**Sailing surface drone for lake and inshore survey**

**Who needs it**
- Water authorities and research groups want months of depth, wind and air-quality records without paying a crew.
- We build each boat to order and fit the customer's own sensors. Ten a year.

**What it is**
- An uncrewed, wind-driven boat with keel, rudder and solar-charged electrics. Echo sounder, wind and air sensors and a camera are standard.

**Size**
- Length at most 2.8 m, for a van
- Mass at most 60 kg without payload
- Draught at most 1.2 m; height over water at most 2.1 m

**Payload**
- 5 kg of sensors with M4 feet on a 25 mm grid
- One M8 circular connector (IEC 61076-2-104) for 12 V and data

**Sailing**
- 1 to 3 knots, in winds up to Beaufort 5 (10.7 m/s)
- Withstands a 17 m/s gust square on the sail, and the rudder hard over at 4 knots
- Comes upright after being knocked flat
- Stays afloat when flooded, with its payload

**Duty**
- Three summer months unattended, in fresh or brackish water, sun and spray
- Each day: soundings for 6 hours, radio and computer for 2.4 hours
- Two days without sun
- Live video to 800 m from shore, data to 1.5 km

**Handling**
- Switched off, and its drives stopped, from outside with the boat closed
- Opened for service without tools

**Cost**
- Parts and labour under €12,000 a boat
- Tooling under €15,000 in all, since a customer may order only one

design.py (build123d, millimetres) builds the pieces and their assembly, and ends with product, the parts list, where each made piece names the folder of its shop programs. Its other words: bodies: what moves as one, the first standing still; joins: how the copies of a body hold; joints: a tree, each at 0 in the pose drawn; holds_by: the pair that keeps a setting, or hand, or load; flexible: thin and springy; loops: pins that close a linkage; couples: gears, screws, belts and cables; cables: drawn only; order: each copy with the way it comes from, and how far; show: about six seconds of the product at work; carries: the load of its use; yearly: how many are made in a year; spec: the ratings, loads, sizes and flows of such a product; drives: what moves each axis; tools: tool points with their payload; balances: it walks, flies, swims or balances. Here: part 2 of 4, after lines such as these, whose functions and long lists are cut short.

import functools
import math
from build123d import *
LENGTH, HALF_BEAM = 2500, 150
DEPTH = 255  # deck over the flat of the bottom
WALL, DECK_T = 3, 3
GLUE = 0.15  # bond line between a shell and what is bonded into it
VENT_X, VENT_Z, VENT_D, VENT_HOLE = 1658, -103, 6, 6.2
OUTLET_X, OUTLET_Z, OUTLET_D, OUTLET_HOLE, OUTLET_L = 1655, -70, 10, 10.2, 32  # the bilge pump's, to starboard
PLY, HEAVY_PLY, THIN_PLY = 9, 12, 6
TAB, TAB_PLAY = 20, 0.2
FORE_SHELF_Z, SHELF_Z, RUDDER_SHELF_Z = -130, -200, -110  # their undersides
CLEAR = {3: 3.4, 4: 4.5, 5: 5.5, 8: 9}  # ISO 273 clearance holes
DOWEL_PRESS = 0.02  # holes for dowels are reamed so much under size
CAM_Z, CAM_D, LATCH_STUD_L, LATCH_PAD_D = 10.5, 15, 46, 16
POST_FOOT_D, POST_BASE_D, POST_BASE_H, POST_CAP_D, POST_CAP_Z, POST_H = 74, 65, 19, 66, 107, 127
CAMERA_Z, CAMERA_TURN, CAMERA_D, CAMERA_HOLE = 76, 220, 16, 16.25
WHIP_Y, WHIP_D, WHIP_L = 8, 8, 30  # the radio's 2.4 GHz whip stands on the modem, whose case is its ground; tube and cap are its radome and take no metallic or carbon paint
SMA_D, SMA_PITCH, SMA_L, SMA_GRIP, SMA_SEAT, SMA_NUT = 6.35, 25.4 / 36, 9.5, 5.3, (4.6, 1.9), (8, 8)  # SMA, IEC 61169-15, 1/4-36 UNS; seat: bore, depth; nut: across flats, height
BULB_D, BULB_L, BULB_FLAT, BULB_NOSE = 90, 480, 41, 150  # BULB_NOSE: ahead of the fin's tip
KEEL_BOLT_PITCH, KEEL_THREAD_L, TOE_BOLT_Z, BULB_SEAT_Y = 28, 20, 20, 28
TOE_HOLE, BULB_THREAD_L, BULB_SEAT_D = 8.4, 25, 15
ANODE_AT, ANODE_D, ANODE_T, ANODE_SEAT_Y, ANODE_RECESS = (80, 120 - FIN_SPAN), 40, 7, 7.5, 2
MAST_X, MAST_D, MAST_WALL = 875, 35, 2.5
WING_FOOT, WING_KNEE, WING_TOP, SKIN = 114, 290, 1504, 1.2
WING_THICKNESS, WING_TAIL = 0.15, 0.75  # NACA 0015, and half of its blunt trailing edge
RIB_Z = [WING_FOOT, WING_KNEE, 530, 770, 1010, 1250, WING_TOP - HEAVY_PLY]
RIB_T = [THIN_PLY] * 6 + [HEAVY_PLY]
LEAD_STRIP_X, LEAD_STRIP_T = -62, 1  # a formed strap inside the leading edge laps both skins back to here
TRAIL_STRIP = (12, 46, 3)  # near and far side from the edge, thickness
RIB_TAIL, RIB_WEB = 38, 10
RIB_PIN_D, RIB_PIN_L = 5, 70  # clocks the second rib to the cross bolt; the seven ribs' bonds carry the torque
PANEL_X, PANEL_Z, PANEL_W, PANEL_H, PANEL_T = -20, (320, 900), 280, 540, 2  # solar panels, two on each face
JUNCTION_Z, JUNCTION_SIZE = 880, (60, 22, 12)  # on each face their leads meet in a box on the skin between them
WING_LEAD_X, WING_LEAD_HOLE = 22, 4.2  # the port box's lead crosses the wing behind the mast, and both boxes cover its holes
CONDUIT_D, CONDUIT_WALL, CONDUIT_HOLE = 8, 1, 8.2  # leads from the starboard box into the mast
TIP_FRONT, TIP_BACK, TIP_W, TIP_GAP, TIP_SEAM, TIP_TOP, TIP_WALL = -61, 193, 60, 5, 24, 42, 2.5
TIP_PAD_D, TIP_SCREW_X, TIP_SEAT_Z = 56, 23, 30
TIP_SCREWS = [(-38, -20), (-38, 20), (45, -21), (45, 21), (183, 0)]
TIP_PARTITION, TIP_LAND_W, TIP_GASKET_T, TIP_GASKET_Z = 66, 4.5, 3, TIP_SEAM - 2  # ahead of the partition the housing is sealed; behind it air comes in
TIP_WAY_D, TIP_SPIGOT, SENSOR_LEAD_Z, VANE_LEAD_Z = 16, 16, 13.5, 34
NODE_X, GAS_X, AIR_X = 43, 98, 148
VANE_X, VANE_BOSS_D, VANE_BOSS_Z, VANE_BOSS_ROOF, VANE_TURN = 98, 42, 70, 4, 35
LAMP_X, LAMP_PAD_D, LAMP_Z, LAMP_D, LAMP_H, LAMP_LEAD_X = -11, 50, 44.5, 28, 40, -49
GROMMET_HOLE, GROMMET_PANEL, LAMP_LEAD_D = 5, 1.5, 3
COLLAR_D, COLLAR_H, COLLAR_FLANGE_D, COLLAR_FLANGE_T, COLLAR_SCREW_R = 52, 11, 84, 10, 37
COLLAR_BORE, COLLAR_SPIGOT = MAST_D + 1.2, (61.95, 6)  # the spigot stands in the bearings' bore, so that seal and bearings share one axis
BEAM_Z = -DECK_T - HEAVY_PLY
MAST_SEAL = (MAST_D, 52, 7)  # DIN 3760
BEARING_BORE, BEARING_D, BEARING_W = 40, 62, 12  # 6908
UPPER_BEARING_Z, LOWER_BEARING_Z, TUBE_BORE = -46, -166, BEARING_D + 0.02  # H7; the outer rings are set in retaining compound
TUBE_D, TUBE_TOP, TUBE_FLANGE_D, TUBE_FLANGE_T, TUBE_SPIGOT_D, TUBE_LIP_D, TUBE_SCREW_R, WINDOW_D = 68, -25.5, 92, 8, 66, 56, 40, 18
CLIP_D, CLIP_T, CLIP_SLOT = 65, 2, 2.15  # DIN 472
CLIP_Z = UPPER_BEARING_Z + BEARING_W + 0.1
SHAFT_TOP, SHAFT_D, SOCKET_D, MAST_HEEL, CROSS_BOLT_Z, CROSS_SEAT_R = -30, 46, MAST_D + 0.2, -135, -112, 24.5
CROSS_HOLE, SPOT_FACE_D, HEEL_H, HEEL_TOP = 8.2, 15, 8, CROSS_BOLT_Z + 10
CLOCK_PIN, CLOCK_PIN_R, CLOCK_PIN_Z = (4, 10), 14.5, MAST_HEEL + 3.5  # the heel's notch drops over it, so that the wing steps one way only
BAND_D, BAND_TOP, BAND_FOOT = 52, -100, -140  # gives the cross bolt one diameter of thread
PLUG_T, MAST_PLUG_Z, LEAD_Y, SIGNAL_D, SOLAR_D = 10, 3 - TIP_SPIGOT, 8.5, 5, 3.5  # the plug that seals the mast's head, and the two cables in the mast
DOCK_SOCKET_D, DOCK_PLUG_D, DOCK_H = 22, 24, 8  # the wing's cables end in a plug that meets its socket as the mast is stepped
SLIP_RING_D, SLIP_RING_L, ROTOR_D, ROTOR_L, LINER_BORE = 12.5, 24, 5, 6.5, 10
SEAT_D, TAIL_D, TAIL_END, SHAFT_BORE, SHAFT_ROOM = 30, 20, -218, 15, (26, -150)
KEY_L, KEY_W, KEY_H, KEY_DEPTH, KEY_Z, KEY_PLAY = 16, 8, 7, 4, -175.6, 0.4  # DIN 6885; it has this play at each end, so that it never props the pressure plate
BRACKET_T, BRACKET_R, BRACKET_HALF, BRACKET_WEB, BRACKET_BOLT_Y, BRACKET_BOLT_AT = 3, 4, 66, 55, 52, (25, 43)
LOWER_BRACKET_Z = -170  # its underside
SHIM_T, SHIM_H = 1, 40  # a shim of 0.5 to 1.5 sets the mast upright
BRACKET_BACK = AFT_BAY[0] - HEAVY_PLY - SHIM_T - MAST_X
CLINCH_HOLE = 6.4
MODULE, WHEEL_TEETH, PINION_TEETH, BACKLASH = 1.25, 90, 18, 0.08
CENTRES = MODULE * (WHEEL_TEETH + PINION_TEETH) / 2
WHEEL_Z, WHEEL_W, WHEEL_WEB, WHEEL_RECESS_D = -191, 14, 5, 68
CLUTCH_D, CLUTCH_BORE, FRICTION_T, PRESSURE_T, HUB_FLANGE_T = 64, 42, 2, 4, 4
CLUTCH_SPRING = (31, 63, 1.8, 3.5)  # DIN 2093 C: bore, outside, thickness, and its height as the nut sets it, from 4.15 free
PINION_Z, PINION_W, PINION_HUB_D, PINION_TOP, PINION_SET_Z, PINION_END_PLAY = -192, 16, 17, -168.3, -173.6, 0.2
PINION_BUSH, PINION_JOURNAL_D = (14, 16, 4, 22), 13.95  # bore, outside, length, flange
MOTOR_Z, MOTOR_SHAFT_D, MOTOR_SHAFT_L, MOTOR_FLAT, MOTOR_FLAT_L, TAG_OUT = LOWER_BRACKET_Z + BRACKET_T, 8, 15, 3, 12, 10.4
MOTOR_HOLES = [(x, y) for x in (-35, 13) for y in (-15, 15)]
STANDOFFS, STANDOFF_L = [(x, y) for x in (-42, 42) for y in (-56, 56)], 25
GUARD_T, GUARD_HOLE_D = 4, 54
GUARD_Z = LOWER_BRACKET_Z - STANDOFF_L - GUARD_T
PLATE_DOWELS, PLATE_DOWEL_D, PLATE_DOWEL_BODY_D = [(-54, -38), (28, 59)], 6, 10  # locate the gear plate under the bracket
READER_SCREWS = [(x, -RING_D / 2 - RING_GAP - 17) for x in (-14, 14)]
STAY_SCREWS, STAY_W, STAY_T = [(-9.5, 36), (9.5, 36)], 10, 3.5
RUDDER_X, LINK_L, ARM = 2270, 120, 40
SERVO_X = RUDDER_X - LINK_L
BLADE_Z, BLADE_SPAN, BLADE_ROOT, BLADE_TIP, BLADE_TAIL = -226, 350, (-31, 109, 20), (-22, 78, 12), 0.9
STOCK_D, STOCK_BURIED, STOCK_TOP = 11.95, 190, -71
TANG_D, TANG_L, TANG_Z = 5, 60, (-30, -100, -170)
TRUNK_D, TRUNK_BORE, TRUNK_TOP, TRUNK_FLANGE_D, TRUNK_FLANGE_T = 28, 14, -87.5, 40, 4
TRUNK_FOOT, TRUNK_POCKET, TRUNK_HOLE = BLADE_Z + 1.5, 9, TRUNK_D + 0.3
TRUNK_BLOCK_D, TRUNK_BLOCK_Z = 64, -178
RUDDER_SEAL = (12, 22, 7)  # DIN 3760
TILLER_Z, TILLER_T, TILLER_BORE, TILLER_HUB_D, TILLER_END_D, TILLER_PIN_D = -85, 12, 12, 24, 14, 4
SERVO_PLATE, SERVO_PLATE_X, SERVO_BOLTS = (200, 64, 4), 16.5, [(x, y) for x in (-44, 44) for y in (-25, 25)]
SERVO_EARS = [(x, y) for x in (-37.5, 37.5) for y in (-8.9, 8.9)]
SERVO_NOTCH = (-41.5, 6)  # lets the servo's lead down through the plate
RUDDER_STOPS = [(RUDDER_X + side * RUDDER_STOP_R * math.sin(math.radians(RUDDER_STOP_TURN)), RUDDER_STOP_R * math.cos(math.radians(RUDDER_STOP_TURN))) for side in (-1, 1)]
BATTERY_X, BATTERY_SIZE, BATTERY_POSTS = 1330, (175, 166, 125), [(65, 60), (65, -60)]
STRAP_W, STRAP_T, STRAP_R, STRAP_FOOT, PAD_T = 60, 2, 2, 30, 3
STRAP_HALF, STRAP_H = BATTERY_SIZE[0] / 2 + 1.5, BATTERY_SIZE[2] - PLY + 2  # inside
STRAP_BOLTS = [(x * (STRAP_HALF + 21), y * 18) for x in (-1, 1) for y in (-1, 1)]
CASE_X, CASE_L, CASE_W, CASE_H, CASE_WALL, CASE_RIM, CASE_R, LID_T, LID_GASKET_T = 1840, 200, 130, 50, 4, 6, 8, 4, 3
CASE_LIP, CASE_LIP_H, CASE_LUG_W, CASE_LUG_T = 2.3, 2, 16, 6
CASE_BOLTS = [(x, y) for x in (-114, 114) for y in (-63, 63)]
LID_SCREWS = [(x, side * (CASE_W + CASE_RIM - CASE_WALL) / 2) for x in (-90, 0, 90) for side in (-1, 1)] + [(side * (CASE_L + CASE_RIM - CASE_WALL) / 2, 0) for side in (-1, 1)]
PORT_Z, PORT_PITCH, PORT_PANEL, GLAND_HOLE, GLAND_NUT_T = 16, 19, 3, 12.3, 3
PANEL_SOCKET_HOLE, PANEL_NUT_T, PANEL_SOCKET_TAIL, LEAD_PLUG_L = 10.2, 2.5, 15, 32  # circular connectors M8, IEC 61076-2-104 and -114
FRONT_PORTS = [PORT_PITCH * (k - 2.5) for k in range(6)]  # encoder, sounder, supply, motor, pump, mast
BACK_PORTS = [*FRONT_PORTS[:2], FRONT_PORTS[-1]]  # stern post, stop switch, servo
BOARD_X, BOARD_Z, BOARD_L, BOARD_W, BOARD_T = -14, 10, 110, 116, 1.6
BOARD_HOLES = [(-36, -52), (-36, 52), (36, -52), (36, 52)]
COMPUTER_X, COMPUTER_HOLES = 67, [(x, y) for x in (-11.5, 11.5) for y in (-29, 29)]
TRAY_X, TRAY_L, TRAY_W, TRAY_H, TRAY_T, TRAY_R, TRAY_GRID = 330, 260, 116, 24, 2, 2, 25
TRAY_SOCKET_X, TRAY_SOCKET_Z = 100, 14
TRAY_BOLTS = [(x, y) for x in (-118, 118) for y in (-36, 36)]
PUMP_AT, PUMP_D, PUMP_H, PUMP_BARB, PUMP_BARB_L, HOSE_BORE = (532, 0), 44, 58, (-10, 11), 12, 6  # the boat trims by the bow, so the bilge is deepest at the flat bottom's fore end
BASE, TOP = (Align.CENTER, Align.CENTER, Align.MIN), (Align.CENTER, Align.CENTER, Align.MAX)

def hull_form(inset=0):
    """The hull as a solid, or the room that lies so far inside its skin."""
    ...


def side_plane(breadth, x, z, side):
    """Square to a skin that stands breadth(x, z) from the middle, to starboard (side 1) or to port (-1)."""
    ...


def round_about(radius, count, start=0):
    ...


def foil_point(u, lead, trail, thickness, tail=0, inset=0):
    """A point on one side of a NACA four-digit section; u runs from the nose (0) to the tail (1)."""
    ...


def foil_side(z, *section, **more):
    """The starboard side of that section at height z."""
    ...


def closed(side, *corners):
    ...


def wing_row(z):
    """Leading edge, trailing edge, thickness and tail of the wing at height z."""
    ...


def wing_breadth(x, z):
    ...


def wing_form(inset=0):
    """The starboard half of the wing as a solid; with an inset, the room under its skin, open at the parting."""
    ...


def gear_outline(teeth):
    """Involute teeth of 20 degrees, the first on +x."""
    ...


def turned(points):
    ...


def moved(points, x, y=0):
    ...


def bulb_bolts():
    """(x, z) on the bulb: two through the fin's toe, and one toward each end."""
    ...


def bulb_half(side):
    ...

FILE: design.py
def make_port_bulb():
    with BuildPart() as bulb:
        add(bulb_half(-1))
        with BuildSketch(Plane.XZ):
            with Locations(*bulb_bolts()):
                Circle(TOE_HOLE / 2)
        extrude(amount=BULB_D, mode=Mode.SUBTRACT)
        with BuildSketch(Plane.XZ.offset(BULB_SEAT_Y)):
            with Locations(*bulb_bolts()):
                Circle(BULB_SEAT_D / 2)
        extrude(amount=BULB_D, mode=Mode.SUBTRACT)
    return bulb.part


def make_starboard_bulb():
    with BuildPart() as bulb:
        add(bulb_half(1))
        for d, depth in ((8, BULB_THREAD_L), (6.8, BULB_THREAD_L + 4)):  # M8
            with BuildSketch(Plane.XZ):
                with Locations(*bulb_bolts()):
                    Circle(d / 2)
            extrude(amount=-depth, mode=Mode.SUBTRACT)
    return bulb.part


# ---------------------------------------------------------------- wing


def wing_skin():
    with BuildPart() as skin:
        add(wing_form())
        add(wing_form(SKIN), mode=Mode.SUBTRACT)
        split(bisect_by=Plane.XZ.offset(-GLUE / 2), keep=Keep.BOTTOM)
    return skin.part


def make_port_skin():
    with BuildPart() as skin:
        add(wing_skin().mirror(Plane.XZ))
        with BuildSketch(Plane.XZ):  # for the lead to the starboard box
            with Locations((WING_LEAD_X, JUNCTION_Z)):
                Circle(WING_LEAD_HOLE / 2)
        extrude(amount=50, mode=Mode.SUBTRACT)
    return skin.part


def make_starboard_skin():
    with BuildPart() as skin:
        add(wing_skin())
        with BuildSketch(Plane.XZ):  # for the conduit and the port box's lead
            with Locations((0, JUNCTION_Z)):
                Circle(CONDUIT_HOLE / 2)
            with Locations((WING_LEAD_X, JUNCTION_Z)):
                Circle(WING_LEAD_HOLE / 2)
        extrude(amount=-50, mode=Mode.SUBTRACT)
    return skin.part


def rib_profile(row, inset, front, back):
    """The section of the wing, drawn in by inset, between two places on its chord."""
    side = foil_side(0, *row, inset=inset)
    side = side.trim(0, side.param_at_point(side.intersect(Plane.YZ.offset(back)).vertices()[0]))
    with BuildSketch() as profile:
        add(Face(Wire([side, Edge.make_line(side @ 1, (back, -(side @ 1).Y)), side.mirror(Plane.XZ)])))
        with Locations((front, 0)):
            Rectangle(back - front + 1, 200, align=(Align.MIN, Align.CENTER), mode=Mode.INTERSECT)
    return profile.sketch


def make_rib(number):
    """Ribs 0 and 6 cap the wing's ends, all but a drain at the trailing edge; the others are cut back for the edge strips and lightened."""
    faces = [wing_row(RIB_Z[number]), wing_row(RIB_Z[number] + RIB_T[number])]
    lead, trail, *_ = row = max(r[0] for r in faces), min(r[1] for r in faces), min(r[2] for r in faces), WING_TAIL
    end = number in (0, len(RIB_Z) - 1)
    with BuildPart() as rib:
        with BuildSketch():
            add(rib_profile(row, SKIN + (GLUE if number else 0), lead if end else LEAD_STRIP_X + 1, trail - (TRAIL_STRIP[0] if end else RIB_TAIL)))  # at the root, the skins' flare leaves the bond line
            Circle(MAST_D / 2 + 0.1, mode=Mode.SUBTRACT)
            if not end:
                add(rib_profile(row, SKIN + LEAD_STRIP_T + 2 * GLUE, lead, LEAD_STRIP_X + 2))
                with Locations((trail, 0)):
                    Rectangle(2 * TRAIL_STRIP[1] + TAB_PLAY, TRAIL_STRIP[2] + TAB_PLAY, mode=Mode.SUBTRACT)
                for front, back in ((0.62 * lead, -46), (46, 0.35 * trail), (0.35 * trail + RIB_WEB, 0.64 * trail)):
                    window = rib_profile(row, SKIN + RIB_WEB - 2, round(front), round(back))
                    add(window.face().fillet_2d(4, window.vertices()), mode=Mode.SUBTRACT)
            if number == 1:
                Rectangle(RIB_PIN_L + 1, RIB_PIN_D + 0.1, mode=Mode.SUBTRACT)
        extrude(amount=RIB_T[number], dir=(0, 0, 1))
        if number == len(RIB_Z) - 1:
            with Locations((-TIP_SCREW_X, 0), (TIP_SCREW_X, 0)):
                Hole(2.1 / 2)
    return rib.part


def nose_form(inset, back=LEAD_STRIP_X, over=0):
    """The room so far under both skins, from the leading edge to back, between the end ribs and so far over at each end."""
    foot = WING_FOOT + THIN_PLY + GLUE - over
    with BuildPart() as nose:
        add(wing_form(inset))
        with Locations((back, 0, foot)):
            Box(HALF_BEAM, HALF_BEAM, RIB_Z[-1] - GLUE + over - foot, align=(Align.MAX, Align.MIN, Align.MIN), mode=Mode.INTERSECT)
        mirror(about=Plane.XZ)
    return nose.part


def make_leading_strip():
    with BuildPart() as strip:
        add(nose_form(SKIN + GLUE))
        add(nose_form(SKIN + GLUE + LEAD_STRIP_T), mode=Mode.SUBTRACT)
    return strip.part


def make_trailing_strip():
    """It follows the trailing edge from the second rib to the tip rib; both skins close on it, in thickened epoxy."""
    heights = [WING_KNEE + (RIB_Z[-1] - WING_KNEE) * k / 12 for k in range(13)]
    near, far = [[(wing_row(z)[1] - size, z) for z in heights] for size in TRAIL_STRIP[:2]]
    with BuildPart() as strip:
        with BuildSketch():
            with BuildLine():
                Spline(*near)
                Spline(*far)
                Line(near[0], far[0])
                Line(near[-1], far[-1])
            make_face()
        extrude(amount=TRAIL_STRIP[2], dir=(0, 0, 1))
    return strip.part


MAST_TOP, RIB_PIN_Z = WING_TOP - 0.5, RIB_Z[1] + THIN_PLY / 2
HEEL_FOOT, MAST_BORE = MAST_HEEL + 0.3, MAST_D - 2 * MAST_WALL  # the cross bolt lifts the mast off the socket's floor as it goes in
MAST_FOOT = HEEL_FOOT + HEEL_H
CONDUIT_L = round(wing_breadth(0, JUNCTION_Z) - MAST_BORE / 2 - 0.3, 1)


def junction_plane(side):
    return side_plane(wing_breadth, 0, JUNCTION_Z, side).offset(GLUE)


def make_conduit():
    return make_ring(CONDUIT_D - 2 * CONDUIT_WALL, CONDUIT_D, CONDUIT_L)


def make_mast_heel():
    """Leads the mast through the seal's lip, carries the dock's plug, and keeps each cable in a way of its own beside the cross bolt."""
    recess, nose, spigot, notch = DOCK_PLUG_D + 2 * GLUE, MAST_D - 0.2, MAST_BORE - 2 * GLUE, CLOCK_PIN[0] / 2 + 0.15
    with BuildPart() as heel:
        add(turned([(0, MAST_FOOT), (recess, MAST_FOOT), (recess, HEEL_FOOT, 0.4), (nose - 2, HEEL_FOOT), (nose, HEEL_FOOT + 3), (nose, MAST_FOOT), (spigot, MAST_FOOT), (spigot, HEEL_TOP, 0.8), (0, HEEL_TOP)]))
        with Locations((0, -LEAD_Y, HEEL_TOP), (0, LEAD_Y, HEEL_TOP)):
            Hole(SIGNAL_D / 2 + 0.4)
        with Locations(Plane.YZ * Pos(0, CROSS_BOLT_Z)):
            Hole(CLEAR[8] / 2)
        with BuildSketch(Plane.YZ.offset(CLOCK_PIN_R - 0.5)):
            half = [(notch + 1.5, HEEL_FOOT), (notch, HEEL_FOOT + 2), (notch, CLOCK_PIN_Z + CLOCK_PIN[0] / 2 + 0.7)]
            Polygon(*half, *[(-y, z) for y, z in half[::-1]], align=None)
        extrude(amount=CLOCK_PIN[1], mode=Mode.SUBTRACT)
    return heel.part


def make_mast():
    with BuildPart() as mast:
        with Locations((0, 0, MAST_FOOT)):
            add(make_ring(MAST_BORE, MAST_D, MAST_TOP - MAST_FOOT))
        with BuildSketch(Plane.YZ):  # cross bolt and rib pin
            with Locations((0, CROSS_BOLT_Z)):
                Circle(CROSS_HOLE / 2)
            with Locations((0, RIB_PIN_Z)):
                Circle((RIB_PIN_D - DOWEL_PRESS) / 2)
        extrude(amount=MAST_D, both=True, mode=Mode.SUBTRACT)
        with Locations(Plane((0, 0, JUNCTION_Z), z_dir=(0, 1, 0))):  # for the conduit
            Cylinder(CONDUIT_HOLE / 2, MAST_D, align=BASE, mode=Mode.SUBTRACT)
    return mast.part


def tip_outline(inset=0):
    with BuildSketch() as outline:
        with Locations(((TIP_FRONT + TIP_BACK) / 2, 0)):
            SlotOverall(TIP_BACK - TIP_FRONT - 2 * inset, TIP_W - 2 * inset)
    return outline.sketch


def tip_land(inset):
    """The rim of the sealed room, from so far inside the housing's outline, with an eye round each of its screws."""
    def room(inset, back):
        with BuildSketch() as plan:
            add(tip_outline(inset))
            with Locations((back, 0)):
                Rectangle(TIP_BACK, TIP_W, align=(Align.MIN, Align.CENTER), mode=Mode.SUBTRACT)
        return plan.sketch

    with BuildSketch() as land:
        add(room(inset, TIP_PARTITION))
        add(room(TIP_WALL + TIP_LAND_W, TIP_PARTITION - TIP_LAND_W), mode=Mode.SUBTRACT)
        with Locations(*TIP_SCREWS[:-1]):
            Circle(TIP_LAND_W)
    return land.sketch


def tip_inserts():
    return [(x, y, TIP_GASKET_Z if x < TIP_PARTITION else TIP_SEAM) for x, y in TIP_SCREWS]


def partition_plane(z):
    return Plane((TIP_PARTITION, 0, z), x_dir=(0, 1, 0), z_dir=(1, 0, 0))


def make_tip_gasket():
    """EPDM sponge, squeezed from 3 to 2 when the lid's rim meets the housing's."""
    with BuildPart() as ring:
        extrude(tip_land(TIP_WALL + 0.2), TIP_GASKET_T)
        with Locations(*TIP_SCREWS[:-1]):
            Hole(CLEAR[3] / 2)
    return ring.part


def make_tip_housing():
    floor = TIP_GAP + TIP_WALL
    with BuildPart() as housing:
        extrude(Pos(Z=TIP_GAP) * tip_outline(), TIP_SEAM - TIP_GAP)
        chamfer(housing.edges().group_by(Axis.Z)[0], 1)
        extrude(Pos(Z=TIP_SEAM) * tip_outline(TIP_WALL / 2 + 0.1), 2)  # lip that locates the lid
        Cylinder(TIP_PAD_D / 2, floor, align=BASE)
        extrude(Pos(Z=floor) * tip_outline(TIP_WALL), TIP_TOP, mode=Mode.SUBTRACT)
        add(turned([(0, 0), (MAST_BORE - 0.5, 0), (MAST_BORE - 0.5, -TIP_SPIGOT, 1), (0, -TIP_SPIGOT)]))  # spigot in the mast
        extrude(Pos(Z=TIP_GASKET_Z) * tip_land(TIP_WALL / 2), -TIP_WALL)  # the gasket's ledge and the partition
        with Locations((TIP_PARTITION, 0, floor)):
            Box(GROMMET_PANEL, TIP_W - TIP_WALL, TIP_GASKET_Z - floor, align=(Align.MAX, Align.CENTER, Align.MIN))
        with Locations(partition_plane(SENSOR_LEAD_Z)):
            Hole(GROMMET_HOLE / 2, 2 * GROMMET_PANEL)
        for x, y, top in tip_inserts():  # heat-set inserts M3
            with Locations((x, y, top)):
                Cylinder(4, top - floor, align=TOP)
                Hole(2, 7)
        with Locations((0, 0, floor)):
            CounterBoreHole(SIGNAL_D, TIP_WAY_D / 2, floor - MAST_PLUG_Z)  # the plug's seat
            with Locations((-TIP_SCREW_X, 0), (TIP_SCREW_X, 0)):
                CounterSinkHole(1.65, 3.15, counter_sink_angle=90)
        with BuildSketch(Plane.XY.offset(floor)):  # air comes to the sensors from below
            for x, count, length in ((GAS_X, 4, 16), (AIR_X, 7, 30)):
                with Locations((x, 0)):
                    with GridLocations(6, 0, count, 1):
                        SlotOverall(length, 2.5, rotation=90)
        extrude(amount=-TIP_WALL, mode=Mode.SUBTRACT)
    return housing.part


def make_tip_lid():
    with BuildPart() as lid:
        extrude(Pos(Z=TIP_SEAM) * tip_outline(), TIP_TOP - TIP_SEAM)
        chamfer(lid.edges().group_by(Axis.Z)[-1], 1)
        with Locations((VANE_X, 0)):
            add(turned([(0, TIP_TOP), (VANE_BOSS_D + 6, TIP_TOP), (VANE_BOSS_D, TIP_TOP + 4), (VANE_BOSS_D, VANE_BOSS_Z, 0.8), (0, VANE_BOSS_Z)]))
        with Locations((LAMP_X, 0, TIP_TOP)):
            Cone(LAMP_PAD_D / 2, LAMP_PAD_D / 2 - 1.5, LAMP_Z - TIP_TOP, align=BASE)
        extrude(Pos(Z=TIP_SEAM) * tip_outline(TIP_WALL), TIP_TOP - TIP_WALL - TIP_SEAM, mode=Mode.SUBTRACT)
        extrude(Pos(Z=TIP_SEAM) * tip_land(TIP_WALL / 2), TIP_LAND_W)  # presses the gasket, under the partition's upper half
        with Locations((TIP_PARTITION, 0, TIP_SEAM)):
            Box(GROMMET_PANEL, TIP_W - TIP_WALL, TIP_TOP - TIP_SEAM - 1, align=(Align.MAX, Align.CENTER, Align.MIN))
        with Locations(partition_plane(VANE_LEAD_Z)):
            Hole(GROMMET_HOLE / 2, 2 * GROMMET_PANEL)
        with BuildSketch(Plane.XY.offset(TIP_SEAM)):  # groove for the housing's lip
            add(tip_outline(TIP_WALL / 2 - 0.1))
            add(tip_outline(TIP_WALL + 0.2), mode=Mode.SUBTRACT)
        extrude(amount=2.3, mode=Mode.SUBTRACT)
        with Locations(*[(x, y, TIP_SEAM) for x, y in TIP_SCREWS]):
            Cylinder(4.2, TIP_TOP - TIP_SEAM - 1.5, align=BASE)
        with Locations(*[(x, y, TIP_TOP) for x, y in TIP_SCREWS]):
            CounterBoreHole(CLEAR[3] / 2, 3, TIP_TOP - TIP_SEAT_Z)
        with Locations((VANE_X, 0, TIP_SEAM)):
            Cylinder(VANE_BOSS_D / 2 - 3, VANE_BOSS_Z - VANE_BOSS_ROOF - TIP_SEAM, align=BASE, mode=Mode.SUBTRACT)
        for x, d in ((VANE_X, 12.3), (LAMP_X, 8.3), (LAMP_LEAD_X, GROMMET_HOLE)):
            with Locations((x, 0)):
                Hole(d / 2)
        with Locations((LAMP_LEAD_X, 0, TIP_TOP - GROMMET_PANEL)):  # the roof is thinned for the grommet
            Cylinder(5, TIP_WALL, align=TOP, mode=Mode.SUBTRACT)
    return lid.part



COLLAR_Z = BEAM_Z - COLLAR_FLANGE_T
COLLAR_FOOT = COLLAR_Z - COLLAR_SPIGOT[1]
COLLAR_SECTION = [(COLLAR_BORE, COLLAR_H, 1), (COLLAR_D, COLLAR_H, 1), (COLLAR_D, BEAM_Z), (COLLAR_FLANGE_D, BEAM_Z, 0.5), (COLLAR_FLANGE_D, COLLAR_Z, 0.5), (COLLAR_SPIGOT[0], COLLAR_Z),
                  (COLLAR_SPIGOT[0], COLLAR_FOOT, 1), (MAST_SEAL[1], COLLAR_FOOT, 0.8), (MAST_SEAL[1], COLLAR_Z + 7.5), (COLLAR_BORE, COLLAR_Z + 7.5)]


def make_mast_collar():
    """Bonded into the beam, it holds the seal and takes the bearing tube's side load at the deck."""
    with BuildPart() as collar:
        add(turned(COLLAR_SECTION))
        with Locations(Plane((0, 0, COLLAR_Z), z_dir=(0, 0, -1))):
            with Locations(*round_about(COLLAR_SCREW_R, 4, 45)):
                CounterSinkHole(2, 3.6, COLLAR_FLANGE_T, 90)
    return collar.part


TUBE_FLANGE_Z = MOTOR_Z + TUBE_FLANGE_T
TUBE_SECTION = [(TUBE_BORE, TUBE_TOP, 0.8), (TUBE_D, TUBE_TOP, 0.5), (TUBE_D, TUBE_FLANGE_Z), (TUBE_FLANGE_D, TUBE_FLANGE_Z, 0.5), (TUBE_FLANGE_D, MOTOR_Z, 0.5), (TUBE_SPIGOT_D, MOTOR_Z),
                (TUBE_SPIGOT_D, LOWER_BRACKET_Z, 0.5), (TUBE_LIP_D, LOWER_BRACKET_Z, 0.5), (TUBE_LIP_D, LOWER_BEARING_Z), (TUBE_BORE, LOWER_BEARING_Z)]


def make_bearing_tube():
    with BuildPart() as tube:
        add(turned(TUBE_SECTION))
        with Locations((0, 0, CLIP_Z)):
            Cylinder(CLIP_D / 2, CLIP_SLOT, align=BASE, mode=Mode.SUBTRACT)
        with Locations(*[(x, y, TUBE_FLANGE_Z) for x, y in round_about(TUBE_SCREW_R, 4, 45)]):  # M5
            Hole(2.5, TUBE_FLANGE_T)
        with Locations(Plane((0, 0, CROSS_BOLT_Z), z_dir=(-1, 0, 0))):  # the cross bolt goes in through this window
            Cylinder(WINDOW_D / 2, TUBE_D, align=BASE, mode=Mode.SUBTRACT)
    return tube.part


WHEEL_TOP = WHEEL_Z + WHEEL_W
PRESSURE_Z = WHEEL_TOP - WHEEL_WEB - FRICTION_T - PRESSURE_T
SHAFT_NUT_Z = PRESSURE_Z - CLUTCH_SPRING[3]
JOURNAL_D, JOURNAL_TOP, JOURNAL_FOOT = BEARING_BORE + 0.01, LOWER_BEARING_Z + BEARING_W, LOWER_BEARING_Z + 0.5  # k5
RELIEF_D, RELIEF_W, RELIEF_Z = SEAT_D - 2.4, 3, PRESSURE_Z - 2.5  # M30 x 1.5 from the relief down
KEYWAY_Z = (KEY_Z + KEY_PLAY + (KEY_L - KEY_W) / 2, GUARD_Z - 1)  # the centres of its ends
SHAFT_SECTION = [(SOCKET_D, SHAFT_TOP, 0.8), (JOURNAL_D, SHAFT_TOP, 0.8), (JOURNAL_D, UPPER_BEARING_Z), (SHAFT_D, UPPER_BEARING_Z, 0.5),
                 (SHAFT_D, BAND_TOP), (BAND_D, BAND_TOP, 1), (BAND_D, BAND_FOOT, 1), (SHAFT_D, BAND_FOOT), (SHAFT_D, JOURNAL_TOP, 0.5), (JOURNAL_D, JOURNAL_TOP), (JOURNAL_D, JOURNAL_FOOT, 0.8),
                 (SEAT_D, JOURNAL_FOOT), (SEAT_D, GUARD_Z, 1), (TAIL_D, GUARD_Z), (TAIL_D, TAIL_END, 0.5), (SHAFT_BORE, TAIL_END, 1), (SHAFT_BORE, SHAFT_ROOM[1]), SHAFT_ROOM, (SHAFT_ROOM[0], MAST_HEEL), (SOCKET_D, MAST_HEEL)]


def make_wing_shaft():
    with BuildPart() as shaft:
        add(turned(SHAFT_SECTION))
        with Locations((0, 0, RELIEF_Z)):
            add(make_ring(RELIEF_D, JOURNAL_D, RELIEF_W), mode=Mode.SUBTRACT)
        with BuildSketch(Plane.YZ.offset(-SEAT_D / 2 + KEY_DEPTH)):  # the keyway runs out through the thread, for the pressure plate's tongue
            SlotArc(Edge.make_line(*[(0, z) for z in KEYWAY_Z]), KEY_W)
        extrude(amount=-KEY_DEPTH, mode=Mode.SUBTRACT)
        with Locations(Plane((-CROSS_SEAT_R, 0, CROSS_BOLT_Z), z_dir=(-1, 0, 0))):  # spot face and clearance in the near wall, M8 in the far one
            Cylinder(SPOT_FACE_D / 2, 5, align=BASE, mode=Mode.SUBTRACT)
            Cylinder(CROSS_HOLE / 2, CROSS_SEAT_R, align=TOP, mode=Mode.SUBTRACT)
            Cylinder(4, 2 * BAND_D, align=TOP, mode=Mode.SUBTRACT)
        with Locations(Plane((0, 0, CLOCK_PIN_Z), z_dir=(1, 0, 0))):
            Cylinder((CLOCK_PIN[0] - DOWEL_PRESS) / 2, BAND_D, align=BASE, mode=Mode.SUBTRACT)
    return shaft.part


DOCK_Z, ROTOR_TOP, SLIP_RING_Z = HEEL_FOOT - DOCK_H - 0.5, GUARD_Z + ROTOR_L, GUARD_Z - SLIP_RING_L


def make_cable_liner():
    """It holds the dock's socket at its head and the slip ring's rotor at its foot; wired on the bench, the three drop into the shaft as one."""
    head, shank, seat, stub, top, foot = SHAFT_ROOM[0] - 2 * GLUE, SHAFT_BORE - 2 * GLUE, DOCK_SOCKET_D + 2 * GLUE, ROTOR_D + 2 * GLUE, MAST_HEEL - 0.5, GUARD_Z + 0.5
    return turned([(seat, top, 0.4), (head, top), (head, SHAFT_ROOM[1], 0.8), (shank, SHAFT_ROOM[1]), (shank, foot, 0.8), (stub, foot, 0.4), (stub, ROTOR_TOP), (LINER_BORE, ROTOR_TOP), (LINER_BORE, DOCK_Z), (seat, DOCK_Z)])


def make_slip_ring_stay():
    """It reaches under the encoder's ring and keeps the slip ring's body from turning."""
    (x, y), depth = STAY_SCREWS[1], 12
    with BuildPart() as stay:
        with BuildSketch(Plane.XY.offset(SLIP_RING_Z)):
            Circle(SLIP_RING_D / 2 + STAY_T)
            Rectangle(STAY_W, y, align=(Align.CENTER, Align.MIN))
            Circle(SLIP_RING_D / 2 + GLUE, mode=Mode.SUBTRACT)
        extrude(amount=STAY_T)
        with Locations((0, y, GUARD_Z)):
            Box(STAY_W, depth, SLIP_RING_L, align=TOP)
            Box(2 * x + STAY_W, depth, STAY_T, align=TOP)
        with Locations(*[(*place, GUARD_Z) for place in STAY_SCREWS]):
            Hole(CLEAR[3] / 2)
    return stay.part


def make_mast_plug():
    """Rubber, 15% of its wall larger than its seat in the tip housing: squeezed, it closes on the cable and carries its weight."""
    with BuildPart() as plug:
        Cylinder(TIP_WAY_D / 2 + 0.8, PLUG_T, align=BASE)
        Hole(SIGNAL_D / 2)
    return plug.part


HUB_BORE, KEYWAY_TO, HUB_FACE, HUB_FOOT = SEAT_D + 0.04, SEAT_D / 2 + 3.3, WHEEL_TOP + FRICTION_T, PRESSURE_Z + PRESSURE_T + 0.5
HUB_SECTION = [(HUB_BORE, LOWER_BEARING_Z, 0.5), (SHAFT_D, LOWER_BEARING_Z, 0.5), (SHAFT_D, HUB_FACE + HUB_FLANGE_T), (CLUTCH_D, HUB_FACE + HUB_FLANGE_T, 0.5), (CLUTCH_D, HUB_FACE, 0.3),
               (CLUTCH_BORE - 0.05, HUB_FACE), (CLUTCH_BORE - 0.05, HUB_FOOT, 0.4), (HUB_BORE, HUB_FOOT, 0.4)]


def make_clutch_hub():
    with BuildPart() as hub:
        add(turned(HUB_SECTION))
        with Locations((0, 0, HUB_FOOT)):
            Box(KEYWAY_TO, KEY_W, LOWER_BEARING_Z - HUB_FOOT, align=(Align.MIN, Align.CENTER, Align.MIN), mode=Mode.SUBTRACT)
    return hub.part


def make_pressure_plate():
    """Its tongue lies in the shaft's keyway, so that a slipping wheel can't turn spring and nut."""
    with BuildPart() as plate:
        with BuildSketch():
            Circle(CLUTCH_D / 2)
            Circle(SEAT_D / 2 + 0.2, mode=Mode.SUBTRACT)
            with Locations((SEAT_D / 2 - KEY_DEPTH + 0.4, 0)):
                Rectangle(KEY_H, KEY_W - 0.3, align=(Align.MIN, Align.CENTER))
        extrude(amount=PRESSURE_T)
    return plate.part


WHEEL_D = MODULE * (WHEEL_TEETH + 2)
WHEEL_SECTION = [(CLUTCH_BORE, WHEEL_TOP, 0.4), (WHEEL_D, WHEEL_TOP), (WHEEL_D, WHEEL_Z), (WHEEL_RECESS_D, WHEEL_Z, 0.5), (WHEEL_RECESS_D, WHEEL_TOP - WHEEL_WEB), (CLUTCH_BORE, WHEEL_TOP - WHEEL_WEB, 0.4)]


def make_wheel():
    """At the clutch's 32 N m the flanks bear 490 MPa, and 7075-T6 yields in line contact from 840."""
    with BuildPart() as wheel:
        add(turned([(min(d, WHEEL_D - 6 * MODULE), *rest) for d, *rest in WHEEL_SECTION]))
        with BuildSketch(Plane.XY.offset(WHEEL_Z)):
            add(gear_outline(WHEEL_TEETH))
            Circle(WHEEL_RECESS_D / 2 + 5, mode=Mode.SUBTRACT)
        extrude(amount=WHEEL_W)
    return wheel.part


PINION_D, PINION_FOOT = MODULE * (PINION_TEETH + 2), GUARD_Z + 0.5

PINION_SHOULDERS = (LOWER_BRACKET_Z - 1 - PINION_END_PLAY, GUARD_Z + GUARD_T + 1 + PINION_END_PLAY)  # at the bushes' flanges
D_BORE_PLAY, D_BORE_FOOT, PINION_RELIEF_D = 0.015, MOTOR_Z - MOTOR_SHAFT_L - 0.5, 9
PINION_MOUTH = (MOTOR_SHAFT_D + 0.2, MOTOR_Z - MOTOR_SHAFT_L + MOTOR_FLAT_L - 0.3)  # takes the shaft's round part
PINION_SECTION = [(0, PINION_TOP), (PINION_JOURNAL_D, PINION_TOP, 0.4), (PINION_JOURNAL_D, PINION_SHOULDERS[0]), (PINION_HUB_D, PINION_SHOULDERS[0]), (PINION_HUB_D, PINION_Z + PINION_W), (PINION_D, PINION_Z + PINION_W),
                  (PINION_D, PINION_Z), (PINION_HUB_D, PINION_Z), (PINION_HUB_D, PINION_SHOULDERS[1]), (PINION_JOURNAL_D, PINION_SHOULDERS[1]), (PINION_JOURNAL_D, PINION_FOOT, 0.5), (0, PINION_FOOT)]


def d_bore():
    """The section of the motor's shaft, its flat toward +x."""
    with BuildSketch() as bore:
        Circle(MOTOR_SHAFT_D / 2 + D_BORE_PLAY)
        with Locations((MOTOR_FLAT + D_BORE_PLAY, 0)):
            Rectangle(MOTOR_SHAFT_D, MOTOR_SHAFT_D, align=(Align.MIN, Align.CENTER), mode=Mode.SUBTRACT)
    return bore.sketch


def make_pinion():
    """Bar as sold, tempered to 800 MPa. It runs in a bush at each end; the flat of its bore carries the torque, and the set screw only takes up the play."""
    with BuildPart() as pinion:
        add(turned([(min(d, PINION_D - 6 * MODULE), *rest) for d, *rest in PINION_SECTION]))
        extrude(Pos(Z=PINION_Z) * gear_outline(PINION_TEETH), PINION_W)
        extrude(Pos(Z=PINION_TOP) * d_bore(), PINION_FOOT - PINION_TOP, mode=Mode.SUBTRACT)
        with Locations((0, 0, PINION_TOP)):
            CounterSinkHole(PINION_MOUTH[0] / 2, PINION_MOUTH[0] / 2 + 0.4, PINION_TOP - PINION_MOUTH[1], 90)
        with Locations((0, 0, PINION_FOOT)):
            Cylinder(PINION_RELIEF_D / 2, D_BORE_FOOT - PINION_FOOT, align=BASE, mode=Mode.SUBTRACT)
        with Locations(Plane((0, 0, PINION_SET_Z), z_dir=(1, 0, 0))):  # M3
            Cylinder(1.5, PINION_HUB_D / 2 + 1, align=BASE, mode=Mode.SUBTRACT)
    return pinion.part


BRACKET_FLAT = BRACKET_BACK - BRACKET_T - BRACKET_R  # where the bend begins


def motor_holes():
    """The gear motor stands ahead of the mast, its can to starboard."""
    return [(y - CENTRES, -x) for x, y in MOTOR_HOLES]


def bracket_fits():
    """(x, y, d) of the holes that are finished in one set-up, and so fix the gears' centres: the tube's spigot, the pinion's bush and the dowels."""
    return [(0, 0, TUBE_SPIGOT_D + 0.04), (-CENTRES, 0, PINION_BUSH[1]), *[(x, y, PLATE_DOWEL_D - DOWEL_PRESS) for x, y in PLATE_DOWELS]]


def lower_bracket_plate():
    with BuildSketch() as plate:
        with Locations((BRACKET_FLAT, 0)):
            Rectangle(BRACKET_FLAT + CENTRES + 23, 2 * BRACKET_HALF, align=(Align.MAX, Align.CENTER))
        fillet(plate.vertices().group_by(Axis.X)[0], 20)
        for places, d in ((round_about(TUBE_SCREW_R, 4, 45), CLEAR[5]), (motor_holes() + STANDOFFS, CLEAR[4])):
            with Locations(*places):
                Circle(d / 2, mode=Mode.SUBTRACT)
    return plate.sketch


def make_lower_bracket():
    """The plate, with a web bent up that bolts to the main bulkhead."""
    rise = BRACKET_T + BRACKET_R
    with BuildPart() as piece:
        extrude(lower_bracket_plate(), BRACKET_T, dir=(0, 0, 1))
        for x, y, d in bracket_fits():
            with Locations((x, y)):
                Hole(d / 2)
        with BuildSketch(Plane.XZ):
            with Locations((BRACKET_FLAT, rise)):
                Circle(rise)
                Circle(BRACKET_R, mode=Mode.SUBTRACT)
                Rectangle(rise, rise, align=(Align.MIN, Align.MAX), mode=Mode.INTERSECT)
            with Locations((BRACKET_BACK, rise)):
                Rectangle(BRACKET_T, BRACKET_WEB - rise, align=(Align.MAX, Align.MIN))
        extrude(amount=BRACKET_HALF, both=True)
        with BuildSketch(Plane.YZ.offset(BRACKET_BACK)):
            with Locations(*[(side * BRACKET_BOLT_Y, at) for side in (-1, 1) for at in BRACKET_BOLT_AT]):
                Circle(CLINCH_HOLE / 2)
        extrude(amount=-BRACKET_T, mode=Mode.SUBTRACT)
    return piece.part


SHIM_AT = sum(BRACKET_BOLT_AT) / 2


def make_bracket_shim():
    with BuildPart() as shim:
        with BuildSketch():
            RectangleRounded(2 * BRACKET_HALF, SHIM_H, 3)
        extrude(amount=SHIM_T)
        with Locations(*[(side * BRACKET_BOLT_Y, at - SHIM_AT) for side in (-1, 1) for at in BRACKET_BOLT_AT]):
            Hole(CLEAR[5] / 2)
    return shim.part


PLATE_DOWEL_SECTION = [(0, STANDOFF_L + BRACKET_T), (PLATE_DOWEL_D, STANDOFF_L + BRACKET_T, 0.3), (PLATE_DOWEL_D, STANDOFF_L), (PLATE_DOWEL_BODY_D, STANDOFF_L),
                       (PLATE_DOWEL_BODY_D, 0), (PLATE_DOWEL_D, 0), (PLATE_DOWEL_D, -GUARD_T, 0.6), (0, -GUARD_T)]


def make_plate_dowel():
    """Its shoulders stand it square between bracket and gear plate."""
    return turned(PLATE_DOWEL_SECTION)


def gear_plate_fits():
    return [(-CENTRES, 0, PINION_BUSH[1]), *[(x, y, PLATE_DOWEL_D + 0.04) for x, y in PLATE_DOWELS]]


def make_gear_plate():
    """Under the gears: it carries the pinion's outer bush, the encoder's reader and the slip ring's stay."""
    x, y = STANDOFFS[-1]
    with BuildPart() as plate:
        with BuildSketch() as outline:
            Polygon((x + 9, -y - 9), (x + 9, y + 9), (-x - 6, y + 9), (-CENTRES - 14, 12), (-CENTRES - 14, -12), (-x - 6, -y - 9), align=None)
            fillet(outline.vertices(), 8)
        extrude(amount=GUARD_T)
        for places, d in (([(0, 0)], GUARD_HOLE_D), (STANDOFFS, CLEAR[4]), (READER_SCREWS + STAY_SCREWS, 3), *[([(x, y)], d) for x, y, d in gear_plate_fits()]):
            with Locations(*places):
                Hole(d / 2)
    return plate.part


# ---------------------------------------------------------------- steering


def make_starboard_blade():
    def section(z, row):
        side = foil_side(z, *row, tail=BLADE_TAIL)
        return closed(side, Vector(row[1], 0, z))

    with BuildPart() as blade:
        add(Solid.make_loft([section(0, BLADE_ROOT), section(-BLADE_SPAN, BLADE_TIP)]))
        Cylinder(6.1, STOCK_BURIED + 0.5, align=TOP, mode=Mode.SUBTRACT)
        with BuildSketch(Plane.YZ):
            with Locations(*[(0, z) for z in TANG_Z]):
                Circle(TANG_D / 2 + 0.1)
        extrude(amount=TANG_L - 5, mode=Mode.SUBTRACT)
    return blade.part


def make_port_blade():
    with BuildPart() as blade:
        add(make_starboard_blade().mirror(Plane.XZ))
    return blade.part


STOCK_FOOT, TILLER_PIN_Z = BLADE_Z - STOCK_BURIED, TILLER_Z + TILLER_T / 2
STOCK_SECTION = [(0, STOCK_TOP), (STOCK_D, STOCK_TOP, 1.2), (STOCK_D, STOCK_FOOT, 0.5), (0, STOCK_FOOT)]


def make_rudder_stock():
    """Cold-drawn 316 (+C800, yield 500 MPa): 100 N at the blade's tip bends it to 210 MPa."""
    with BuildPart() as stock:
        add(turned(STOCK_SECTION))
        with BuildSketch(Plane.YZ):
            with Locations(*[(0, BLADE_Z + z) for z in TANG_Z]):
                Circle((TANG_D - DOWEL_PRESS) / 2)
            with Locations((0, TILLER_PIN_Z)):
                Circle(TILLER_PIN_D / 2)
        extrude(amount=STOCK_D, both=True, mode=Mode.SUBTRACT)
    return stock.part


TRUNK_SEAT = RUDDER_SHELF_Z + PLY
TRUNK_SECTION = [(RUDDER_SEAL[1], TRUNK_TOP, 0.5), (TRUNK_D, TRUNK_TOP, 0.3), (TRUNK_D, TRUNK_SEAT + TRUNK_FLANGE_T), (TRUNK_FLANGE_D, TRUNK_SEAT + TRUNK_FLANGE_T, 0.5), (TRUNK_FLANGE_D, TRUNK_SEAT, 0.5), (TRUNK_D, TRUNK_SEAT),
                 (TRUNK_D, TRUNK_FOOT, 1), (TRUNK_BORE, TRUNK_FOOT, 0.5), (TRUNK_BORE, TRUNK_TOP - TRUNK_POCKET, 0.5), (RUDDER_SEAL[1], TRUNK_TOP - TRUNK_POCKET)]


def make_rudder_trunk():
    return turned(TRUNK_SECTION)


def make_trunk_block():
    """It lies on the shell round the trunk, and spreads the rudder's side load over a wide bond that keeps the water out."""
    with BuildPart() as block:
        with Locations((0, 0, TRUNK_BLOCK_Z)):
            Cylinder(TRUNK_BLOCK_D / 2, DEPTH, align=TOP)
        with Locations((-RUDDER_X, 0)):
            add(hull_form(WALL + GLUE), mode=Mode.INTERSECT)
        with Locations((0, 0, TRUNK_BLOCK_Z)):
            CounterSinkHole(TRUNK_HOLE / 2, TRUNK_HOLE / 2 + 1, counter_sink_angle=90)
    return block.part


def arm_outline(hub, end):
    """Two rounds, ARM apart along y, and their common tangents."""
    lean = math.asin((hub - end) / 2 / ARM)
    low, high = Vector(math.cos(lean), math.sin(lean)) * hub / 2, Vector(math.cos(lean), math.sin(lean)) * end / 2 + Vector(0, ARM)
    with BuildSketch() as arm:
        with BuildLine():
            Line(low, high)
            ThreePointArc(high, (0, ARM + end / 2), (-high.X, high.Y))
            Line((-high.X, high.Y), (-low.X, low.Y))
            ThreePointArc((-low.X, low.Y), (0, -hub / 2), low)
        make_face()
    return arm.sketch


def make_tiller():
    with BuildPart() as tiller:
        extrude(arm_outline(TILLER_HUB_D, TILLER_END_D), TILLER_T)
        Hole(TILLER_BORE / 2)
        chamfer(tiller.edges(Select.LAST).filter_by(GeomType.CIRCLE), 0.35)
        with Locations((0, ARM)):  # M5
            Hole(2.5)
        with Locations(Plane((0, 0, TILLER_T / 2), z_dir=(1, 0, 0))):
            Hole(TILLER_PIN_D / 2)
    return tiller.part


def make_servo_plate():
    """It reaches round the trunk's flange and carries the rudder's stops, which would crush bare plywood."""
    origin = SERVO_X + SERVO_PLATE_X
    with BuildPart() as plate:
        with BuildSketch():
            with Locations((SERVO_BOLTS[0][0] - 11, 0)):
                RectangleRounded(*SERVO_PLATE[:2], 6, align=(Align.MIN, Align.CENTER))
            RectangleRounded(66.5, 30.5, 1, mode=Mode.SUBTRACT)
            SlotOverall(-SERVO_NOTCH[0], SERVO_NOTCH[1], align=(Align.MAX, Align.CENTER), mode=Mode.SUBTRACT)
        extrude(amount=SERVO_PLATE[2])
        with Locations((RUDDER_X - origin, 0)):
            Hole(TRUNK_FLANGE_D / 2 + 0.75)
        with Locations(*SERVO_BOLTS, *moved(RUDDER_STOPS, -origin)):
            Hole(CLEAR[5] / 2)
        with Locations(*SERVO_EARS):  # M4
            Hole(2)
    return plate.part


# ---------------------------------------------------------------- electrics


def make_battery_cradle():
    with BuildPart() as cradle:
        with BuildSketch():
            RectangleRounded(2 * (STRAP_HALF + STRAP_T + STRAP_FOOT), BATTERY_SIZE[1] + 24, 20)
            Rectangle(BATTERY_SIZE[0] + 0.6, BATTERY_SIZE[1] + 0.6, mode=Mode.SUBTRACT)
        extrude(amount=PLY)
        with Locations(*STRAP_BOLTS):
            Hole(CLEAR[5] / 2)
    return cradle.part


def make_battery_strap():
    out, end, top = STRAP_HALF + STRAP_T, STRAP_HALF + STRAP_T + STRAP_FOOT, STRAP_H + STRAP_T
    half = [(STRAP_HALF, STRAP_H), (STRAP_HALF, 0), (end, 0), (end, STRAP_T), (out, STRAP_T), (out, top)]
    with BuildPart() as strap:
        with BuildSketch(Plane.XZ) as hat:
            Polygon(*half, *[(-x, z) for x, z in half[::-1]], align=None)
            for (x, z), radius in ((half[0], STRAP_R), (half[4], STRAP_R), (half[1], STRAP_R + STRAP_T), (half[5], STRAP_R + STRAP_T)):
                fillet([v for v in hat.vertices() if math.dist((abs(v.X), v.Y), (x, z)) < 0.01], radius)
        extrude(amount=STRAP_W / 2, both=True)
        with Locations(*STRAP_BOLTS):
            Hole(CLEAR[5] / 2)
    return strap.part


def make_battery_pad():
    """EPDM sponge; the strap squeezes it from 3 to 2."""
    with BuildPart() as pad:
        with BuildSketch():
            RectangleRounded(BATTERY_SIZE[0] - 15, STRAP_W - 4, 4)
        extrude(amount=PAD_T)
    return pad.part


def tray_holes():
    return [(TRAY_GRID * (i - 3.5), TRAY_GRID * (j - 1.5)) for i in range(8) for j in range(4)]


def tray_socket_plane():
    """Supply and bus for the payload, inside the port flange."""
    return Plane((TRAY_SOCKET_X, TRAY_T - TRAY_W / 2, TRAY_SOCKET_Z), x_dir=(1, 0, 0), z_dir=(0, 1, 0))


def make_payload_tray():
    with BuildPart() as tray:
        with BuildSketch(Plane.YZ) as channel:
            Rectangle(TRAY_W, TRAY_H, align=(Align.CENTER, Align.MIN))
            fillet(channel.vertices().group_by(Axis.Y)[0], TRAY_R + TRAY_T)
            with Locations((0, TRAY_T)):
                RectangleRounded(TRAY_W - 2 * TRAY_T, 2 * TRAY_H, TRAY_R, align=(Align.CENTER, Align.MIN), mode=Mode.SUBTRACT)
        extrude(amount=TRAY_L / 2, both=True)
        with Locations(*TRAY_BOLTS):
            Hole(CLEAR[5] / 2)
        with Locations(*tray_holes()):  # sensors bolt to this grid
            Hole(CLEAR[4] / 2)
        with Locations(tray_socket_plane()):
            Hole(PANEL_SOCKET_HOLE / 2, 2 * TRAY_T)
    return tray.part


def case_outline(more):
    with BuildSketch() as outline:
        RectangleRounded(CASE_L + 2 * more, CASE_W + 2 * more, CASE_R + more)
    return outline.sketch


def port_planes():
    """The supply's gland, then the sockets: five in front and three behind."""
    planes = [Plane((side * CASE_L / 2, y, PORT_Z), x_dir=(0, 0, 1), z_dir=(side, 0, 0)) for side, places in ((-1, FRONT_PORTS), (1, BACK_PORTS)) for y in places]
    return [planes.pop(2), *planes]


def make_case():
    with BuildPart() as case:
        extrude(case_outline(0), CASE_H)
        extrude(Pos(Z=CASE_H - 9) * case_outline(CASE_RIM + CASE_LIP), 9 + CASE_LIP_H)
        extrude(Pos(Z=CASE_H) * case_outline(CASE_RIM + 0.3), CASE_LIP_H, mode=Mode.SUBTRACT)  # the lid seats on the lip round the gasket
        with BuildSketch():  # lugs, so that no bolt passes through the sealed floor
            for start, end in zip(CASE_BOLTS[:2], CASE_BOLTS[2:]):
                SlotArc(Edge.make_line(start, end), CASE_LUG_W)
        extrude(amount=CASE_LUG_T)
        extrude(Pos(Z=CASE_WALL) * case_outline(-CASE_WALL), CASE_H, mode=Mode.SUBTRACT)
        for places, boss, hole in ((moved(BOARD_HOLES, BOARD_X), 4, 2), (moved(COMPUTER_HOLES, COMPUTER_X), 3, 0.9)):  # inserts M3; pilots for thread-forming screws
            with Locations(*places):
                Cylinder(boss, BOARD_Z, align=BASE)
                with Locations((0, 0, BOARD_Z)):
                    Hole(hole, 7)
        with Locations(*CASE_BOLTS):
            Hole(CLEAR[5] / 2, CASE_LUG_T)
        with Locations(*[(x, y, CASE_H) for x, y in LID_SCREWS]):  # heat-set inserts M4
            Hole(2.5, 7.5)
        for planes, d in ((port_planes()[:1], GLAND_HOLE), (port_planes()[1:], PANEL_SOCKET_HOLE)):
            with Locations(*planes):
                Hole(d / 2, CASE_WALL + 1)
        with Locations(*[plane.offset(-PORT_PANEL) for plane in port_planes()[1:]]):
            Cylinder(8, CASE_WALL, align=TOP, mode=Mode.SUBTRACT)
    return case.part


def make_case_gasket():
    """EPDM sponge, squeezed from 3 to 2."""
    with BuildPart() as ring:
        with BuildSketch():
            add(case_outline(CASE_RIM))
            add(case_outline(-CASE_WALL), mode=Mode.SUBTRACT)
        extrude(amount=LID_GASKET_T)
        with Locations(*LID_SCREWS):
            Hole(CLEAR[4] / 2)
    return ring.part


def make_case_lid():
    with BuildPart() as lid:
        extrude(case_outline(CASE_RIM + CASE_LIP), LID_T)
        with Locations(*LID_SCREWS):
            Hole(CLEAR[4] / 2)
    return lid.part


def make_controller_board():
    with BuildPart() as board:
        with BuildSketch():
            Rectangle(BOARD_L, BOARD_W)
        extrude(amount=BOARD_T)
        with Locations(*BOARD_HOLES):
            Hole(1.6)
    return board.part


# ---------------------------------------------------------------- bought units


def make_latch_stud():
    with BuildPart() as stud:
        add(turned([(0, -LATCH_STUD_L), (5, -LATCH_STUD_L, 0.5), (5, 0), (LATCH_PAD_D, 0), (LATCH_PAD_D, CAM_Z - CAM_D / 2, 0.8), (5, CAM_Z - CAM_D / 2), (5, CAM_Z), (0, CAM_Z)]))
        with Locations((0, 0, CAM_Z)):
            Cylinder(3.5, 14, rotation=(90, 0, 0))
    return stud.part


def make_latch_lever():
    """Closed: the cam stands past its high point and presses on the stud's washer."""
    with BuildPart() as lever:
        with BuildSketch(Plane.XZ):
            with Locations((0, CAM_Z)):
                Circle(CAM_D / 2)
        extrude(amount=6.5, both=True)
        with BuildSketch(Plane.XZ):
            with BuildLine():
                ThreePointArc((1, 17), (22, 16), (42, 6))
                Line((42, 6), (41, 3.5))
                ThreePointArc((41, 3.5), (22, 12.5), (4, 12.5))
                Line((4, 12.5), (1, 17))
            make_face()
        extrude(amount=4.5, both=True)
        with Locations((0, 0, CAM_Z)):
            Cylinder(3.55, 14, rotation=(90, 0, 0), mode=Mode.SUBTRACT)
            Box(CAM_D + 1, 5.3, CAM_D, align=TOP, mode=Mode.SUBTRACT)
    return lever.part


def make_vent():
    return turned([(2, -7), (VENT_D, -7, 0.4), (VENT_D, 0), (10, 0), (10, 3, 1), (0, 3), (0, 1), (2, 1)])


def make_outlet():
    """Bedded in sealant, and drawn tight by its nut."""
    return turned([(4, -OUTLET_L), (HOSE_BORE, -OUTLET_L, 0.4), (HOSE_BORE, -20), (OUTLET_D, -20, 0.6), (OUTLET_D, 0), (18, 0), (18, 2, 1), (4, 2)])


def make_bilge_pump():
    with BuildPart() as pump:
        add(turned([(0, 0), (PUMP_D, 0, 1), (PUMP_D, 14), (PUMP_D - 4, 16), (PUMP_D - 4, PUMP_H, 1.5), (0, PUMP_H)]))
        with PolarLocations(PUMP_D / 2, 12):  # the strainer's slots
            Box(8, 3, 10, align=BASE, mode=Mode.SUBTRACT)
        with Locations((*PUMP_BARB, PUMP_H)):
            Cylinder(HOSE_BORE / 2, PUMP_BARB_L, align=BASE)
            Cylinder(2, PUMP_BARB_L, align=BASE, mode=Mode.SUBTRACT)
    return pump.part


def make_anode():
    return turned([(CLEAR[5], 0), (ANODE_D, 0), (ANODE_D, 1.5), (ANODE_D / 2, ANODE_T), (11, ANODE_T), (11, ANODE_T - ANODE_RECESS), (CLEAR[5], ANODE_T - ANODE_RECESS)])


def make_dock_socket():
    """Its six sprung pins are drawn as the plug presses them in."""
    with BuildPart() as socket:
        add(make_pin(DOCK_SOCKET_D, DOCK_H))
        with PolarLocations(6, 6):
            Cylinder(1, HEEL_FOOT - DOCK_Z, align=BASE)
    return socket.part


def make_slip_ring():
    return turned([(0, 0), (SLIP_RING_D, 0, 0.4), (SLIP_RING_D, SLIP_RING_L, 0.4), (ROTOR_D + 0.1, SLIP_RING_L), (ROTOR_D + 0.1, 4), (0, 4)])


def make_solar_panel(foot):
    """A flexible panel, drawn as it lies on the wing."""
    def section(z):
        row = wing_row(z)
        span = [math.sqrt((x - row[0]) / (row[1] - row[0])) for x in (PANEL_X, PANEL_X + PANEL_W)]
        back, face = [Edge.make_spline([foil_point(span[0] + (span[1] - span[0]) * k / 8, *row, inset=-out) + Vector(0, 0, z) for k in range(9)]) for out in (0.15, 0.15 + PANEL_T)]
        return Wire([back, Edge.make_line(back @ 1, face @ 1), face, Edge.make_line(face @ 0, back @ 0)])

    with BuildPart() as panel:
        add(Solid.make_loft([section(foot + PANEL_H * k / 5) for k in range(6)]))
    return panel.part


def make_port_solar_panel(foot):
    with BuildPart() as panel:
        add(make_solar_panel(foot).mirror(Plane.XZ))
    return panel.part


def make_vane_stem():
    return turned([(0, -13), (12, -13, 0.6), (12, 0), (16, 0), (16, 1.5), (13, 2.5), (13, 28), (4, 28), (4, 38), (0, 38)])


def make_vane():
    boom = 43
    with BuildPart() as vane:
        with BuildSketch(Plane.XZ):  # rain cap
            with BuildLine():
                ThreePointArc((7.5, 14), (9.7, 28), (6.5, 41))
                Polyline((6.5, 41), (4, boom + 3), (0, boom + 3), (0, 38.05), (2.05, 38.05), (2.05, 28.5), (6.8, 28.5), (6.8, 14), (7.5, 14))
            make_face()
        revolve(axis=Axis.Z)
        with Locations(Plane((0, 0, boom), z_dir=(1, 0, 0))):  # boom and nose weight
            add(turned([(0, -52), (5.5, -52), (5.5, 21), (12, 25), (14, 33), (14, 43), (9, 54), (0, 61)]))
        with BuildSketch(Plane.XZ) as tail:
            Polygon((-98, 22), (-53, 21), (-42, boom + 1), (-55, 117), (-87, 118), align=None)
            fillet(tail.vertices(), 2)
        extrude(amount=1, both=True)
    return vane.part


def make_lamp_body():
    with BuildPart() as lamp:
        add(turned([(0, -12), (8, -12, 0.6), (8, 0), (LAMP_D, 0), (LAMP_D, LAMP_H, 1.5), (0, LAMP_H)]))
        with Locations(Plane((0, 0, 15), z_dir=(-1, 0, 0))):
            Cylinder(2.6, LAMP_D / 2 + 12, align=BASE)
    return lamp.part


def make_lamp_lens():
    with BuildPart() as lens:
        Cylinder(10.5, 11, align=BASE)
        fillet(lens.edges().group_by(Axis.Z)[-1], 4)
    return lens.part


def make_module(size):
    with BuildPart() as module:
        Box(*size, align=BASE)
        fillet(module.edges().filter_by(Axis.Z), 1.5)
        chamfer(module.edges().group_by(Axis.Z)[-1], 0.6)
    return module.part


def make_radio_modem():
    with BuildPart() as modem:
        add(make_module(MODEM_SIZE))
        with Locations((0, WHIP_Y, MODEM_SIZE[2] + SMA_L)):  # SMA socket
            Cylinder(SMA_D / 2, SMA_L, align=TOP)
            Hole(SMA_SEAT[0] / 2, SMA_SEAT[1])
    return modem.part


def make_whip_aerial():
    """Its SMA plug seats on the floor of the socket."""
    nose, seat, neck = SMA_SEAT[0] - 0.05, SMA_GRIP - SMA_SEAT[1], SMA_GRIP + 0.5
    with BuildPart() as whip:
        add(make_nut(SMA_D, *SMA_NUT))
        add(turned([(0, seat), (nose, seat, 0.3), (nose, neck), (WHIP_D - 1, neck), (WHIP_D - 1, SMA_NUT[1] + 1), (WHIP_D, SMA_NUT[1] + 1), (WHIP_D, WHIP_L, 1), (0, WHIP_L)]))
    return whip.part


def make_camera():
    face = POST_CAP_D / 2 - 0.5
    return turned([(0, 3), (CAMERA_D, 3, 0.5), (CAMERA_D, face), (19, face), (19, face + 2, 0.6), (13, face + 2), (11, face + 1), (0, face + 1.6)])


def make_motor_gearbox():
    with BuildPart() as gearbox:
        with Locations((-11, 0)):
            Box(58, 40, 33, align=TOP)
        fillet(gearbox.edges().filter_by(Axis.Z), 3)
        Cylinder(6.5, 1, align=BASE)
        Hole(MOTOR_SHAFT_D / 2 + 0.05)
        with Locations(*MOTOR_HOLES):
            Hole(2, 6)
    return gearbox.part


def make_motor_can():
    with BuildPart() as can:
        with Locations(Plane((-40, 0, -16.5), z_dir=(-1, 0, 0))):
            add(turned([(0, 0), (31.5, 0), (31.5, 52, 1.5), (12.6, 52), (12.6, 54.4), (0, 54.4)]))
    return can.part


def make_motor_tags():
    with BuildPart() as tags:
        with Locations((-96, -TAG_OUT, -16.5), (-96, TAG_OUT, -16.5)):
            Box(8, 0.5, 2.8)
            Cylinder(0.6, 3, rotation=(90, 0, 0), mode=Mode.SUBTRACT)
    return tags.part
